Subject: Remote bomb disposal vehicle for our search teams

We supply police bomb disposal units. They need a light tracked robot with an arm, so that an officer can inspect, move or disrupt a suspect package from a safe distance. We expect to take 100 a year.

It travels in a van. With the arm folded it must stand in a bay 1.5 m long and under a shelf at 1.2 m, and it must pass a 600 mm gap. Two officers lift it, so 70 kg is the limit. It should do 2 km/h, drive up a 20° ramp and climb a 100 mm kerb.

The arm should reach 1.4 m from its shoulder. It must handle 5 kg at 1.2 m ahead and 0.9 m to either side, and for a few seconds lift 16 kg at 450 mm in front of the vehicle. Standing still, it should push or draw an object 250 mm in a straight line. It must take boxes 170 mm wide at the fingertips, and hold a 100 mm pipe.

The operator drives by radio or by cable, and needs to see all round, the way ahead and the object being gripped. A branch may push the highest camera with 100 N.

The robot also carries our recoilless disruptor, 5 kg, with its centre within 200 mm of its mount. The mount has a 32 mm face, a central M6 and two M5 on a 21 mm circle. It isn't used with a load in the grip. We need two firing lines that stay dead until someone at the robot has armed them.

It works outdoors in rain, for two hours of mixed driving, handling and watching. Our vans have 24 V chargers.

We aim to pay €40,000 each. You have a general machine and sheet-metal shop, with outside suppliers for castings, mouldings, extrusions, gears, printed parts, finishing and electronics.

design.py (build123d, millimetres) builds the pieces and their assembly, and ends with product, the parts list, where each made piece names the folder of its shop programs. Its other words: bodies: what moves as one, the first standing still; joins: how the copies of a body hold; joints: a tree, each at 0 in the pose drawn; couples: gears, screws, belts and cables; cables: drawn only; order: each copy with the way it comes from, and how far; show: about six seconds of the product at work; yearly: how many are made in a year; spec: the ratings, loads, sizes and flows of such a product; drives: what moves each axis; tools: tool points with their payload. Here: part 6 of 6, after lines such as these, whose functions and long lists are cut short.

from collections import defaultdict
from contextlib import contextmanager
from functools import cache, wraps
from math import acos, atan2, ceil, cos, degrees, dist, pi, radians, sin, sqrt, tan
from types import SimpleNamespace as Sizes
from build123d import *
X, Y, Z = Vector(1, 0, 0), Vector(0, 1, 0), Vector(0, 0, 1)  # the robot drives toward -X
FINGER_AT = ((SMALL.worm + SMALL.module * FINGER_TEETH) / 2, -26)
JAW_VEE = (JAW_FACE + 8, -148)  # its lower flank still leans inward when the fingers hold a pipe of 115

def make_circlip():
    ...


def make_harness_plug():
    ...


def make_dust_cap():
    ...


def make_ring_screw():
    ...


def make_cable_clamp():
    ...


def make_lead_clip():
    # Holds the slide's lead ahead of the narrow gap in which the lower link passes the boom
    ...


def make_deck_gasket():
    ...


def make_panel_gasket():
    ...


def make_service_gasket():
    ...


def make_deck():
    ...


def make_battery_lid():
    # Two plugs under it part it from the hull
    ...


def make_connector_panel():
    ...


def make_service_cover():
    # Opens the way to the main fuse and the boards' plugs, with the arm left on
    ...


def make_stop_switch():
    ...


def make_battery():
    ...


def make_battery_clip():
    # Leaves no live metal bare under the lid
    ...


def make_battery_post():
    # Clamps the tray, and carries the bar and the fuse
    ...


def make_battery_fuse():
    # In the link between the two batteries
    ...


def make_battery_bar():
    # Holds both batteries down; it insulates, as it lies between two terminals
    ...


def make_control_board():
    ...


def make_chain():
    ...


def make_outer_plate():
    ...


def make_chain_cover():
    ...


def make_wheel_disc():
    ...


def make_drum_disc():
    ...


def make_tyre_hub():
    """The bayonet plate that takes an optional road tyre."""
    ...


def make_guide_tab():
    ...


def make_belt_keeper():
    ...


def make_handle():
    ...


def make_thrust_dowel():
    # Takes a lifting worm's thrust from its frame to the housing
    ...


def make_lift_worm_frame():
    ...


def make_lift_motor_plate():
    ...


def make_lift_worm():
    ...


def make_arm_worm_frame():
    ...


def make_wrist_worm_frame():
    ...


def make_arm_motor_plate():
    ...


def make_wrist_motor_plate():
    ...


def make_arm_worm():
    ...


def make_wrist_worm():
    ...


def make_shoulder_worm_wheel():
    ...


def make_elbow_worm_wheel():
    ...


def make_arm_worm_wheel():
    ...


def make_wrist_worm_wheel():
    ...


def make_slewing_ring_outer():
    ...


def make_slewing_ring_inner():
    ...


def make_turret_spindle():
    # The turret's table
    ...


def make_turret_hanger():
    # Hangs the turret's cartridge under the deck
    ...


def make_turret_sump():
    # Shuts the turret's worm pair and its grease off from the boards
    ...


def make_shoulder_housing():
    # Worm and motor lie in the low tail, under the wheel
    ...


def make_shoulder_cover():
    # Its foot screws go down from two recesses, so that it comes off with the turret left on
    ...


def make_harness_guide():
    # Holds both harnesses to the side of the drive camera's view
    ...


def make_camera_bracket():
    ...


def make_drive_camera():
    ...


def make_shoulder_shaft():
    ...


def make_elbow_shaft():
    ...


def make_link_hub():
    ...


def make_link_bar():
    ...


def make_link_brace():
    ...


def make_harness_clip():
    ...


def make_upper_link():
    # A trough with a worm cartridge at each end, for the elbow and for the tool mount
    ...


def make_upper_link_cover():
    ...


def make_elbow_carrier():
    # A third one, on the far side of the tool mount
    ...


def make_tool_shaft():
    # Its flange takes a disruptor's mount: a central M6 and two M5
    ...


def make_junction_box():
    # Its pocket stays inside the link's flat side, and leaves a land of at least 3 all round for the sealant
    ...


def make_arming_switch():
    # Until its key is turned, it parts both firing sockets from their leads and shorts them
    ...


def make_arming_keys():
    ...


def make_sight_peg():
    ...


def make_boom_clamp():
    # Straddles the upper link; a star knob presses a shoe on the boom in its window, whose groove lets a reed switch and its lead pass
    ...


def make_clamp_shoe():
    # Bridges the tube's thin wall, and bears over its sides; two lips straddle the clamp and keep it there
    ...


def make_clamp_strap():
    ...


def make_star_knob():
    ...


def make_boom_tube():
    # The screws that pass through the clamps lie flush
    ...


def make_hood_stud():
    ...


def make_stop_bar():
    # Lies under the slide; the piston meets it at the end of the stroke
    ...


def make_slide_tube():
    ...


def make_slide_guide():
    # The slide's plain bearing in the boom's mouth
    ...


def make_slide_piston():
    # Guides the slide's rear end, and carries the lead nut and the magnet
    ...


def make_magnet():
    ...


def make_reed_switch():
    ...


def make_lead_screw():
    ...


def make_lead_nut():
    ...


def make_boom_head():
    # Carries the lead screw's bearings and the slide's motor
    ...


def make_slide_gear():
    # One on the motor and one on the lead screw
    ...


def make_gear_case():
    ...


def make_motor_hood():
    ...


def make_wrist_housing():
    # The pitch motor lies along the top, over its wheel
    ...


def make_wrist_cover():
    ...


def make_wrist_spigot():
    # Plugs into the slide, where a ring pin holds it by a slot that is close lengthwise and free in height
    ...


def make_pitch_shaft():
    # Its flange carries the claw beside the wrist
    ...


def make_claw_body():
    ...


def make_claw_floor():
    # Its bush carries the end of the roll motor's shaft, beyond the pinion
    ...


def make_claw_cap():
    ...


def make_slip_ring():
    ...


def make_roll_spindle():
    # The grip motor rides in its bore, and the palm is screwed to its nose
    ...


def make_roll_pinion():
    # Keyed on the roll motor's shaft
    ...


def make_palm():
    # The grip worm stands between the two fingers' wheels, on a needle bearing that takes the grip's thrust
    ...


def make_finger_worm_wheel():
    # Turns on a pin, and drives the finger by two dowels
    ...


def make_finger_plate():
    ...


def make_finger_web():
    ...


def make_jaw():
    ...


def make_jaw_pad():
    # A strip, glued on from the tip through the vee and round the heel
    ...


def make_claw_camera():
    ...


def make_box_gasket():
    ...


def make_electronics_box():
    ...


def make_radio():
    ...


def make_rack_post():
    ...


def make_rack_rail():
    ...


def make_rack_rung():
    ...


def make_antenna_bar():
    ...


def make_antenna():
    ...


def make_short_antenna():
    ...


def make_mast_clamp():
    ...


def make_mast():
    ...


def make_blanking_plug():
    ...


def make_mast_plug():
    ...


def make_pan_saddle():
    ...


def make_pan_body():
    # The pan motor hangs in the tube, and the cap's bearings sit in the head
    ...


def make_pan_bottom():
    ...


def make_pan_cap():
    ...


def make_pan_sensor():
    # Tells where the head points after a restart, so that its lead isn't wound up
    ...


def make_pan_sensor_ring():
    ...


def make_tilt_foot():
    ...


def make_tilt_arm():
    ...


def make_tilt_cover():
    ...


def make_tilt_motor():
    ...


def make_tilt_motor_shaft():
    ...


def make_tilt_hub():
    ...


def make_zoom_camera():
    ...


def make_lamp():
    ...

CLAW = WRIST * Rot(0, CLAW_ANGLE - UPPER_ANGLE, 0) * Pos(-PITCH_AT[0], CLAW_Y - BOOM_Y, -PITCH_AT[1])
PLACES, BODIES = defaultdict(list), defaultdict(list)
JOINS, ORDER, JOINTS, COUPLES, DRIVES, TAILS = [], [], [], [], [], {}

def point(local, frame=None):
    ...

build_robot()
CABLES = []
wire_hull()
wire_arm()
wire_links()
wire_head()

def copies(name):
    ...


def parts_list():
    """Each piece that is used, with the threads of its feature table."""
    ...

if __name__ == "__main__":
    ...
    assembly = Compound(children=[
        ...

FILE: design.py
        *[place * make_outer_plate() for place in PLACES["Outer plate"]],  # Outer plate
        *copies("Handle foot"),  # Handle foot
        *[place * make_handle() for place in PLACES["Handle"]],  # Handle
        *[place * make_belt_keeper() for place in PLACES["Belt keeper"]],  # Belt keeper
        *copies("Button screw M4x8"),  # Button screw M4x8
        *[place * make_guide_tab() for place in PLACES["Guide tab"]],  # Guide tab
        *copies("Countersunk screw M4x10"),  # Countersunk screw M4x10
        *[place * make_drum_disc() for place in PLACES["Drum disc"]],  # Drum disc
        *[place * make_wheel_disc() for place in PLACES["Wheel disc"]],  # Wheel disc
        *[place * make_tyre_hub() for place in PLACES["Tyre hub"]],  # Tyre hub
        *[place * make_chain() for place in PLACES["Chain"]],  # Chain
        *[place * make_chain_cover() for place in PLACES["Chain cover"]],  # Chain cover
        *copies("Button screw M3x6"),  # Button screw M3x6
        *[place * make_battery_post() for place in PLACES["Battery post"]],  # Battery post
        *[place * make_battery_fuse() for place in PLACES["Battery fuse"]],  # Battery fuse
        *copies("Button screw M4x10"),  # Button screw M4x10
        *[place * make_deck_gasket() for place in PLACES["Deck gasket"]],  # Deck gasket
        *copies("Gasket stop"),  # Gasket stop
        *[place * make_deck() for place in PLACES["Deck"]],  # Deck
        *[place * make_service_gasket() for place in PLACES["Service gasket"]],  # Service gasket
        *[place * make_service_cover() for place in PLACES["Service cover"]],  # Service cover
        *copies("Lip seal 25"),  # Lip seal 25
        *copies("Angle sensor 25"),  # Angle sensor 25
        *copies("Angle sensor 25 rotor"),  # Angle sensor 25 rotor
        *copies("Countersunk screw M3x12"),  # Countersunk screw M3x12
        *[place * make_slewing_ring_outer() for place in PLACES["Slewing ring outer"]],  # Slewing ring outer
        *[place * make_slewing_ring_inner() for place in PLACES["Slewing ring inner"]],  # Slewing ring inner
        *copies("Cap screw M5x16"),  # Cap screw M5x16
        *[place * make_shoulder_housing() for place in PLACES["Shoulder housing"]],  # Shoulder housing
        *copies("Bearing 6005 outer"),  # Bearing 6005 outer
        *copies("Bearing 6005 inner"),  # Bearing 6005 inner
        *[place * make_shoulder_shaft() for place in PLACES["Shoulder shaft"]],  # Shoulder shaft
        *copies("Key 8x22"),  # Key 8x22
        *[place * make_shoulder_worm_wheel() for place in PLACES["Shoulder worm wheel"]],  # Shoulder worm wheel
        *[place * make_lift_worm_frame() for place in PLACES["Lift worm frame"]],  # Lift worm frame
        *copies("Bearing 30202 outer"),  # Bearing 30202 outer
        *copies("Bearing 30202 inner"),  # Bearing 30202 inner
        *[place * make_lift_motor_plate() for place in PLACES["Lift motor plate"]],  # Lift motor plate
        *copies("Shoulder motor"),  # Shoulder motor
        *copies("Shoulder motor shaft"),  # Shoulder motor shaft
        *copies("Countersunk screw M3x10"),  # Countersunk screw M3x10
        *copies("Shim ring 35"),  # Shim ring 35
        *[place * make_lift_worm() for place in PLACES["Lift worm"]],  # Lift worm
        *copies("Dowel 4x18"),  # Dowel 4x18
        *copies("Cap screw M4x14"),  # Cap screw M4x14
        *[place * make_thrust_dowel() for place in PLACES["Thrust dowel"]],  # Thrust dowel
        *copies("Countersunk screw M4x12"),  # Countersunk screw M4x12
        *copies("Angle sensor 28"),  # Angle sensor 28
        *copies("Angle sensor 28 rotor"),  # Angle sensor 28 rotor
        *copies("Dowel 4x10"),  # Dowel 4x10
        *copies("Diamond pin 4x10"),  # Diamond pin 4x10
        *[place * make_shoulder_cover() for place in PLACES["Shoulder cover"]],  # Shoulder cover
        *copies("Countersunk screw M4x20"),  # Countersunk screw M4x20
        *copies("Countersunk screw M3x20"),  # Countersunk screw M3x20
        *copies("Set screw M4x4"),  # Set screw M4x4
        *[place * make_turret_spindle() for place in PLACES["Turret spindle"]],  # Turret spindle
        *copies("Countersunk screw M6x20"),  # Countersunk screw M6x20
        *copies("Button screw M6x16"),  # Button screw M6x16
        *copies("Button screw M6x25"),  # Button screw M6x25
        *copies("Key 6x20"),  # Key 6x20
        *[place * make_arm_worm_wheel() for place in PLACES["Arm worm wheel"]],  # Arm worm wheel
        *[place * make_turret_hanger() for place in PLACES["Turret hanger"]],  # Turret hanger
        *[place * make_arm_worm_frame() for place in PLACES["Arm worm frame"]],  # Arm worm frame
        *copies("Bearing 7000 outer"),  # Bearing 7000 outer
        *copies("Bearing 7000 inner"),  # Bearing 7000 inner
        *[place * make_arm_motor_plate() for place in PLACES["Arm motor plate"]],  # Arm motor plate
        *copies("Turret motor"),  # Turret motor
        *copies("Turret motor shaft"),  # Turret motor shaft
        *copies("Shim ring 32"),  # Shim ring 32
        *[place * make_arm_worm() for place in PLACES["Arm worm"]],  # Arm worm
        *copies("Bearing 7002 outer"),  # Bearing 7002 outer
        *copies("Bearing 7002 inner"),  # Bearing 7002 inner
        *copies("Cap screw M3x12"),  # Cap screw M3x12
        *[place * make_turret_sump() for place in PLACES["Turret sump"]],  # Turret sump
        *copies("Button screw M3x8"),  # Button screw M3x8
        *[place * make_stop_switch() for place in PLACES["Stop switch"]],  # Stop switch
        *[place * make_panel_gasket() for place in PLACES["Panel gasket"]],  # Panel gasket
        *[place * make_connector_panel() for place in PLACES["Connector panel"]],  # Connector panel
        *copies("Harness socket"),  # Harness socket
        *copies("Harness elbow plug"),  # Harness elbow plug
        *copies("M12 hybrid socket"),  # M12 hybrid socket
        *copies("Orange plug"),  # Orange plug
        *copies("M12 socket"),  # M12 socket
        *copies("Black plug"),  # Black plug
        *[place * make_dust_cap() for place in PLACES["Dust cap"]],  # Dust cap
        *copies("Button screw M4x12"),  # Button screw M4x12
        *[place * make_link_bar() for place in PLACES["Link bar"]],  # Link bar
        *[place * make_link_hub() for place in PLACES["Link hub"]],  # Link hub
        *copies("Button screw M5x16"),  # Button screw M5x16
        *[place * make_link_brace() for place in PLACES["Link brace"]],  # Link brace
        *[place * make_upper_link() for place in PLACES["Upper link"]],  # Upper link
        *[place * make_elbow_carrier() for place in PLACES["Elbow carrier"]],  # Elbow carrier
        *copies("Bearing 6004 outer"),  # Bearing 6004 outer
        *copies("Bearing 6004 inner"),  # Bearing 6004 inner
        *copies("Countersunk screw M4x16"),  # Countersunk screw M4x16
        *copies("Bearing 6904 outer"),  # Bearing 6904 outer
        *copies("Bearing 6904 inner"),  # Bearing 6904 inner
        *[place * make_sight_peg() for place in PLACES["Sight peg"]],  # Sight peg
        *[place * make_elbow_shaft() for place in PLACES["Elbow shaft"]],  # Elbow shaft
        *[place * make_elbow_worm_wheel() for place in PLACES["Elbow worm wheel"]],  # Elbow worm wheel
        *[place * make_tool_shaft() for place in PLACES["Tool shaft"]],  # Tool shaft
        *copies("Countersunk screw M4x12 10.9"),  # Countersunk screw M4x12 10.9
        *copies("Angle sensor 20"),  # Angle sensor 20
        *copies("Angle sensor 20 rotor"),  # Angle sensor 20 rotor
        *[place * make_upper_link_cover() for place in PLACES["Upper link cover"]],  # Upper link cover
        *[place * make_lead_clip() for place in PLACES["Lead clip"]],  # Lead clip
        *copies("Cap screw M6x8"),  # Cap screw M6x8
        *copies("Grommet 14"),  # Grommet 14
        *[place * make_junction_box() for place in PLACES["Junction box"]],  # Junction box
        *copies("Countersunk screw M4x35"),  # Countersunk screw M4x35
        *copies("Firing socket"),  # Firing socket
        *[place * make_harness_plug() for place in PLACES["Harness plug"]],  # Harness plug
        *[place * make_harness_clip() for place in PLACES["Harness clip"]],  # Harness clip
        *copies("Button screw M4x30"),  # Button screw M4x30
        *copies("Cable tie"),  # Cable tie
        *[place * make_camera_bracket() for place in PLACES["Camera bracket"]],  # Camera bracket
        *[place * make_drive_camera() for place in PLACES["Drive camera"]],  # Drive camera
        *[place * make_harness_guide() for place in PLACES["Harness guide"]],  # Harness guide
        *[place * make_boom_clamp() for place in PLACES["Boom clamp"]],  # Boom clamp
        *[place * make_clamp_strap() for place in PLACES["Clamp strap"]],  # Clamp strap
        *[place * make_arming_switch() for place in PLACES["Arming switch"]],  # Arming switch
        *[place * make_arming_keys() for place in PLACES["Arming keys"]],  # Arming keys
        *[place * make_clamp_shoe() for place in PLACES["Clamp shoe"]],  # Clamp shoe
        *[place * make_boom_tube() for place in PLACES["Boom tube"]],  # Boom tube
        *[place * make_hood_stud() for place in PLACES["Hood stud"]],  # Hood stud
        *[place * make_stop_bar() for place in PLACES["Stop bar"]],  # Stop bar
        *copies("Countersunk screw M3x6"),  # Countersunk screw M3x6
        *[place * make_slide_piston() for place in PLACES["Slide piston"]],  # Slide piston
        *copies("Insert M4"),  # Insert M4
        *[place * make_slide_tube() for place in PLACES["Slide tube"]],  # Slide tube
        *copies("Button screw M4x6"),  # Button screw M4x6
        *[place * make_magnet() for place in PLACES["Magnet"]],  # Magnet
        *[place * make_lead_nut() for place in PLACES["Lead nut"]],  # Lead nut
        *copies("Cap screw M3x16"),  # Cap screw M3x16
        *[place * make_slide_guide() for place in PLACES["Slide guide"]],  # Slide guide
        *copies("Insert M3"),  # Insert M3
        *[place * make_boom_head() for place in PLACES["Boom head"]],  # Boom head
        *copies("Bearing 688 outer"),  # Bearing 688 outer
        *copies("Bearing 688 inner"),  # Bearing 688 inner
        *[place * make_lead_screw() for place in PLACES["Lead screw"]],  # Lead screw
        *copies("Slide motor"),  # Slide motor
        *copies("Slide motor shaft"),  # Slide motor shaft
        *[place * make_slide_gear() for place in PLACES["Slide gear"]],  # Slide gear
        *copies("Set screw M3x4"),  # Set screw M3x4
        *copies("Gear washer"),  # Gear washer
        *[place * make_motor_hood() for place in PLACES["Motor hood"]],  # Motor hood
        *copies("Cap screw M3x20"),  # Cap screw M3x20
        *[place * make_gear_case() for place in PLACES["Gear case"]],  # Gear case
        *copies("Cap screw M3x30"),  # Cap screw M3x30
        *[place * make_reed_switch() for place in PLACES["Reed switch"]],  # Reed switch
        *[place * make_star_knob() for place in PLACES["Star knob"]],  # Star knob
        *[place * make_wrist_housing() for place in PLACES["Wrist housing"]],  # Wrist housing
        *copies("Bearing 6901 outer"),  # Bearing 6901 outer
        *copies("Bearing 6901 inner"),  # Bearing 6901 inner
        *[place * make_claw_body() for place in PLACES["Claw body"]],  # Claw body
        *copies("Bearing 6805 outer"),  # Bearing 6805 outer
        *copies("Bearing 6805 inner"),  # Bearing 6805 inner
        *copies("Roll motor"),  # Roll motor
        *copies("Roll motor shaft"),  # Roll motor shaft
        *copies("Countersunk screw M3x8"),  # Countersunk screw M3x8
        *copies("Key 3x8"),  # Key 3x8
        *[place * make_roll_pinion() for place in PLACES["Roll pinion"]],  # Roll pinion
        *[place * make_roll_spindle() for place in PLACES["Roll spindle"]],  # Roll spindle
        *[place * make_circlip() for place in PLACES["Circlip"]],  # Circlip
        *copies("Grip motor"),  # Grip motor
        *copies("Grip motor shaft"),  # Grip motor shaft
        *copies("Shim ring 19"),  # Shim ring 19
        *[place * make_wrist_worm() for place in PLACES["Wrist worm"]],  # Wrist worm
        *copies("Bearing 71800 outer"),  # Bearing 71800 outer
        *copies("Bearing 71800 inner"),  # Bearing 71800 inner
        *copies("Dowel 2.5x10"),  # Dowel 2.5x10
        *[place * make_claw_floor() for place in PLACES["Claw floor"]],  # Claw floor
        *copies("Bush 8"),  # Bush 8
        *[place * make_palm() for place in PLACES["Palm"]],  # Palm
        *copies("Bush 6"),  # Bush 6
        *copies("Bearing AXK0619 outer"),  # Bearing AXK0619 outer
        *copies("Bearing AXK0619 inner"),  # Bearing AXK0619 inner
        *copies("Cap screw M4x55"),  # Cap screw M4x55
        *[place * make_finger_worm_wheel() for place in PLACES["Finger worm wheel"]],  # Finger worm wheel
        *copies("Dowel 3x26"),  # Dowel 3x26
        *[place * make_finger_plate() for place in PLACES["Finger plate"]],  # Finger plate
        *[place * make_finger_web() for place in PLACES["Finger web"]],  # Finger web
        *[place * make_jaw() for place in PLACES["Jaw"]],  # Jaw
        *[place * make_jaw_pad() for place in PLACES["Jaw pad"]],  # Jaw pad
        *copies("Dowel 6x40"),  # Dowel 6x40
        *[place * make_claw_cap() for place in PLACES["Claw cap"]],  # Claw cap
        *copies("Slip ring spacer"),  # Slip ring spacer
        *[place * make_slip_ring() for place in PLACES["Slip ring"]],  # Slip ring
        *copies("Button screw M3x12"),  # Button screw M3x12
        *[place * make_claw_camera() for place in PLACES["Claw camera"]],  # Claw camera
        *[place * make_pitch_shaft() for place in PLACES["Pitch shaft"]],  # Pitch shaft
        *copies("Key 4x16"),  # Key 4x16
        *[place * make_wrist_worm_wheel() for place in PLACES["Wrist worm wheel"]],  # Wrist worm wheel
        *[place * make_wrist_worm_frame() for place in PLACES["Wrist worm frame"]],  # Wrist worm frame
        *[place * make_wrist_motor_plate() for place in PLACES["Wrist motor plate"]],  # Wrist motor plate
        *copies("Pitch motor"),  # Pitch motor
        *copies("Pitch motor shaft"),  # Pitch motor shaft
        *copies("Cap screw M3x10"),  # Cap screw M3x10
        *copies("Angle sensor 19"),  # Angle sensor 19
        *copies("Angle sensor 19 rotor"),  # Angle sensor 19 rotor
        *[place * make_wrist_cover() for place in PLACES["Wrist cover"]],  # Wrist cover
        *copies("Large washer"),  # Large washer
        *copies("Button screw M5x10"),  # Button screw M5x10
        *[place * make_wrist_spigot() for place in PLACES["Wrist spigot"]],  # Wrist spigot
        *copies("Cap screw M4x50"),  # Cap screw M4x50
        *copies("Wrist plug"),  # Wrist plug
        *copies("Ring pin 25"),  # Ring pin 25
        *[place * make_battery() for place in PLACES["Battery"]],  # Battery
        *[place * make_battery_clip() for place in PLACES["Battery clip"]],  # Battery clip
        *[place * make_battery_bar() for place in PLACES["Battery bar"]],  # Battery bar
        *[place * make_battery_lid() for place in PLACES["Battery lid"]],  # Battery lid
        *[place * make_control_board() for place in PLACES["Control board"]],  # Control board
        *[place * make_radio() for place in PLACES["Radio"]],  # Radio
        *[place * make_box_gasket() for place in PLACES["Box gasket"]],  # Box gasket
        *[place * make_electronics_box() for place in PLACES["Electronics box"]],  # Electronics box
        *copies("Box plug"),  # Box plug
        *[place * make_cable_clamp() for place in PLACES["Cable clamp"]],  # Cable clamp
        *[place * make_ring_screw() for place in PLACES["Ring screw"]],  # Ring screw
        *[place * make_rack_rung() for place in PLACES["Rack rung"]],  # Rack rung
        *[place * make_rack_rail() for place in PLACES["Rack rail"]],  # Rack rail
        *[place * make_rack_post() for place in PLACES["Rack post"]],  # Rack post
        *[place * make_antenna_bar() for place in PLACES["Antenna bar"]],  # Antenna bar
        *copies("Set screw M6x8"),  # Set screw M6x8
        *[place * make_mast_clamp() for place in PLACES["Mast clamp"]],  # Mast clamp
        *[place * make_antenna() for place in PLACES["Antenna"]],  # Antenna
        *[place * make_short_antenna() for place in PLACES["Short antenna"]],  # Short antenna
        *[place * make_mast() for place in PLACES["Mast"]],  # Mast
        *[place * make_mast_plug() for place in PLACES["Mast plug"]],  # Mast plug
        *[place * make_blanking_plug() for place in PLACES["Blanking plug"]],  # Blanking plug
        *[place * make_pan_saddle() for place in PLACES["Pan saddle"]],  # Pan saddle
        *[place * make_pan_body() for place in PLACES["Pan body"]],  # Pan body
        *copies("Pan motor"),  # Pan motor
        *copies("Pan motor shaft"),  # Pan motor shaft
        *copies("Cable bush"),  # Cable bush
        *[place * make_pan_bottom() for place in PLACES["Pan bottom"]],  # Pan bottom
        *copies("Set screw M3x5"),  # Set screw M3x5
        *[place * make_pan_sensor() for place in PLACES["Pan sensor"]],  # Pan sensor
        *[place * make_pan_sensor_ring() for place in PLACES["Pan sensor ring"]],  # Pan sensor ring
        *copies("Bearing 6808 outer"),  # Bearing 6808 outer
        *copies("Bearing 6808 inner"),  # Bearing 6808 inner
        *[place * make_pan_cap() for place in PLACES["Pan cap"]],  # Pan cap
        *[place * make_tilt_arm() for place in PLACES["Tilt arm"]],  # Tilt arm
        *copies("Grommet 6"),  # Grommet 6
        *copies("Bearing 686 outer"),  # Bearing 686 outer
        *copies("Bearing 686 inner"),  # Bearing 686 inner
        *[place * make_tilt_motor() for place in PLACES["Tilt motor"]],  # Tilt motor
        *[place * make_tilt_motor_shaft() for place in PLACES["Tilt motor shaft"]],  # Tilt motor shaft
        *[place * make_tilt_cover() for place in PLACES["Tilt cover"]],  # Tilt cover
        *[place * make_tilt_foot() for place in PLACES["Tilt foot"]],  # Tilt foot
        *[place * make_zoom_camera() for place in PLACES["Zoom camera"]],  # Zoom camera
        *[place * make_tilt_hub() for place in PLACES["Tilt hub"]],  # Tilt hub
        *[place * make_lamp() for place in PLACES["Lamp"]],  # Lamp
        *copies("Mast sleeve 4"),  # Mast sleeve 4
        *copies("Cap screw M4x40"),  # Cap screw M4x40
        *copies("Mast sleeve 5"),  # Mast sleeve 5
        *copies("Button screw M5x35"),  # Button screw M5x35
    ])

product = {
    "name": "Tracked EOD robot with arm",
    "yearly": 100,
    "pieces": parts_list(),
    "bodies": dict(BODIES),  # belts and chains stand with the hull, though they run round their wheels
    "joins": JOINS,  # the covers of arm and head lie on a film of flange sealant, which is left out
    "joints": JOINTS,  # each range is the joint's own; the controller narrows it where the arm would meet hull, mast or floor
    "couples": COUPLES,
    # Rated is the motor's torque times the ratio, times 0.4 to 0.5 for a worm (lead 4.8 to 6.3 degrees), 0.32 for the lead screw, 0.95 for gears or chain.
    "drives": DRIVES,
    # Load chart, from the shoulder: 5 kg to 1200 ahead and to 900 aside, 2.5 kg at full reach ahead, and for seconds 16 kg
    # 450 before the tracks. The drives hold 5 kg everywhere, but beyond the chart the robot tips
    "tools": [{"on": "Palm-1", "at": point(Z * (FINGER_AT[1] + JAW_VEE[1]), CLAW), "payload_kg": 5}],
    # Rails: 24 V from two 12 V 12 Ah batteries, with a 40 A fuse in the link between them and a 30 A fuse on the power board.
    #   The stop switch is also the main switch: behind a 3 A self-resetting fuse it feeds the contactor's coil and both converters.
    #   24 V drives, 30 A: through that contactor.
    #   12 V 3 A (cameras, lamp, radio) and 5 V 3 A (control board): step-down converters on the power board.
    #   The track and arm boards make 3.3 V for their logic and encoders from 24 V.
    #   The bus cable takes 5 V and CAN to the track board, and 12 V, 5 V and CAN to the arm board; the trunk cable goes on to the control board.
    # Track board: each traction motor (9 A, 19 A peak, both together 28 A) on a 35 A MOSFET bridge, by its motor lead, with a shunt that
    #   the controller limits by; each half of a bridge has a gate driver with dead time, which the bus's 5 V enables;
    #   each brake on a MOSFET and each encoder on a timer input, by its brake lead.
    # Arm board: shoulder and elbow motors (5 A peak) on the same MOSFET bridges, each with a shunt that the controller limits by,
    #   and their spring brakes on a MOSFET each, by the shoulder lead (2 x 1 mm2, 12 A contacts) and the power harness.
    #   Each other motor has a DRV8871, set to the current of its peak torque (0.3 to 2.1 A), so that it may stall:
    #   turret, with encoder and angle sensor, by its leads in the hull; tool, pitch, roll and grip by the power harness;
    #   the shoulder's encoder and angle sensor by its lead; the other encoders, the angle sensors of elbow, tool and pitch
    #   and the claw camera by the signal harness;
    #   wrist and claw from there by the coiled cord (17 cores, 1.4 A at most, video and signals screened) and the claw lead,
    #   and the grip through the slip ring;
    #   slide, with encoder and both reed switches, by the trunk cable and the slide lead;
    #   pan and tilt with their encoders and angle sensors, the zoom camera with its RS-485 pair, and the lamp by the head cable.
    # Firing, by capacitor discharge: the control board's processor closes the arming relay, and 1000 uF charge through a fuse and 2.7 k
    #   (9 mA into a short); disarmed, the relay empties them. The arm board's processor closes a two-pole relay for each output
    #   (1.8 A peak behind 12 ohm, 20 mJ an ohm), which otherwise parts both leads from the robot and shorts them.
    #   Two screened pairs run from a plug of their own through the signal harness and the key switch to the firing sockets.
    # Control board: radio, with a coaxial lead to each antenna, tether socket, drive camera, and the video switch with its line drivers.
    # The charger socket lies before the switch.
    "cables": CABLES,
    "order": ORDER,
    "show": [
        {"move": {"left track": 360, "right track": 360, "tilt": 30, "pan": -15}, "seconds": 1.2},
        {"move": {"shoulder": 120, "elbow": 100, "turret": 20, "wrist pitch": 10, "grip": 30}, "seconds": 1.8},
        {"move": {"slide": 250, "shoulder": 140, "elbow": 118, "wrist roll": 90, "pan": 5}, "seconds": 1.2},
        {"move": {"grip": 8}, "seconds": 0.6},
        {"move": {"shoulder": 90, "elbow": 100, "slide": 60, "turret": -25, "wrist pitch": 45, "wrist roll": 200, "tool": 45, "pan": -35, "tilt": 45}, "seconds": 1.8},
    ],
    "spec": {
        "grams": 56000, "size": [None, None, 1050], "volts": 24, "run_hours": 2,
        "loads": [
            {"on": "Palm-1", "newtons": 160, "way": [0, 0, -1]},
            {"on": "Handle-1", "newtons": 300, "way": [0, 0, 1]},
            {"on": "Tilt arm-1", "newtons": 100, "way": [1, 0, 0]},
        ],
    },
}
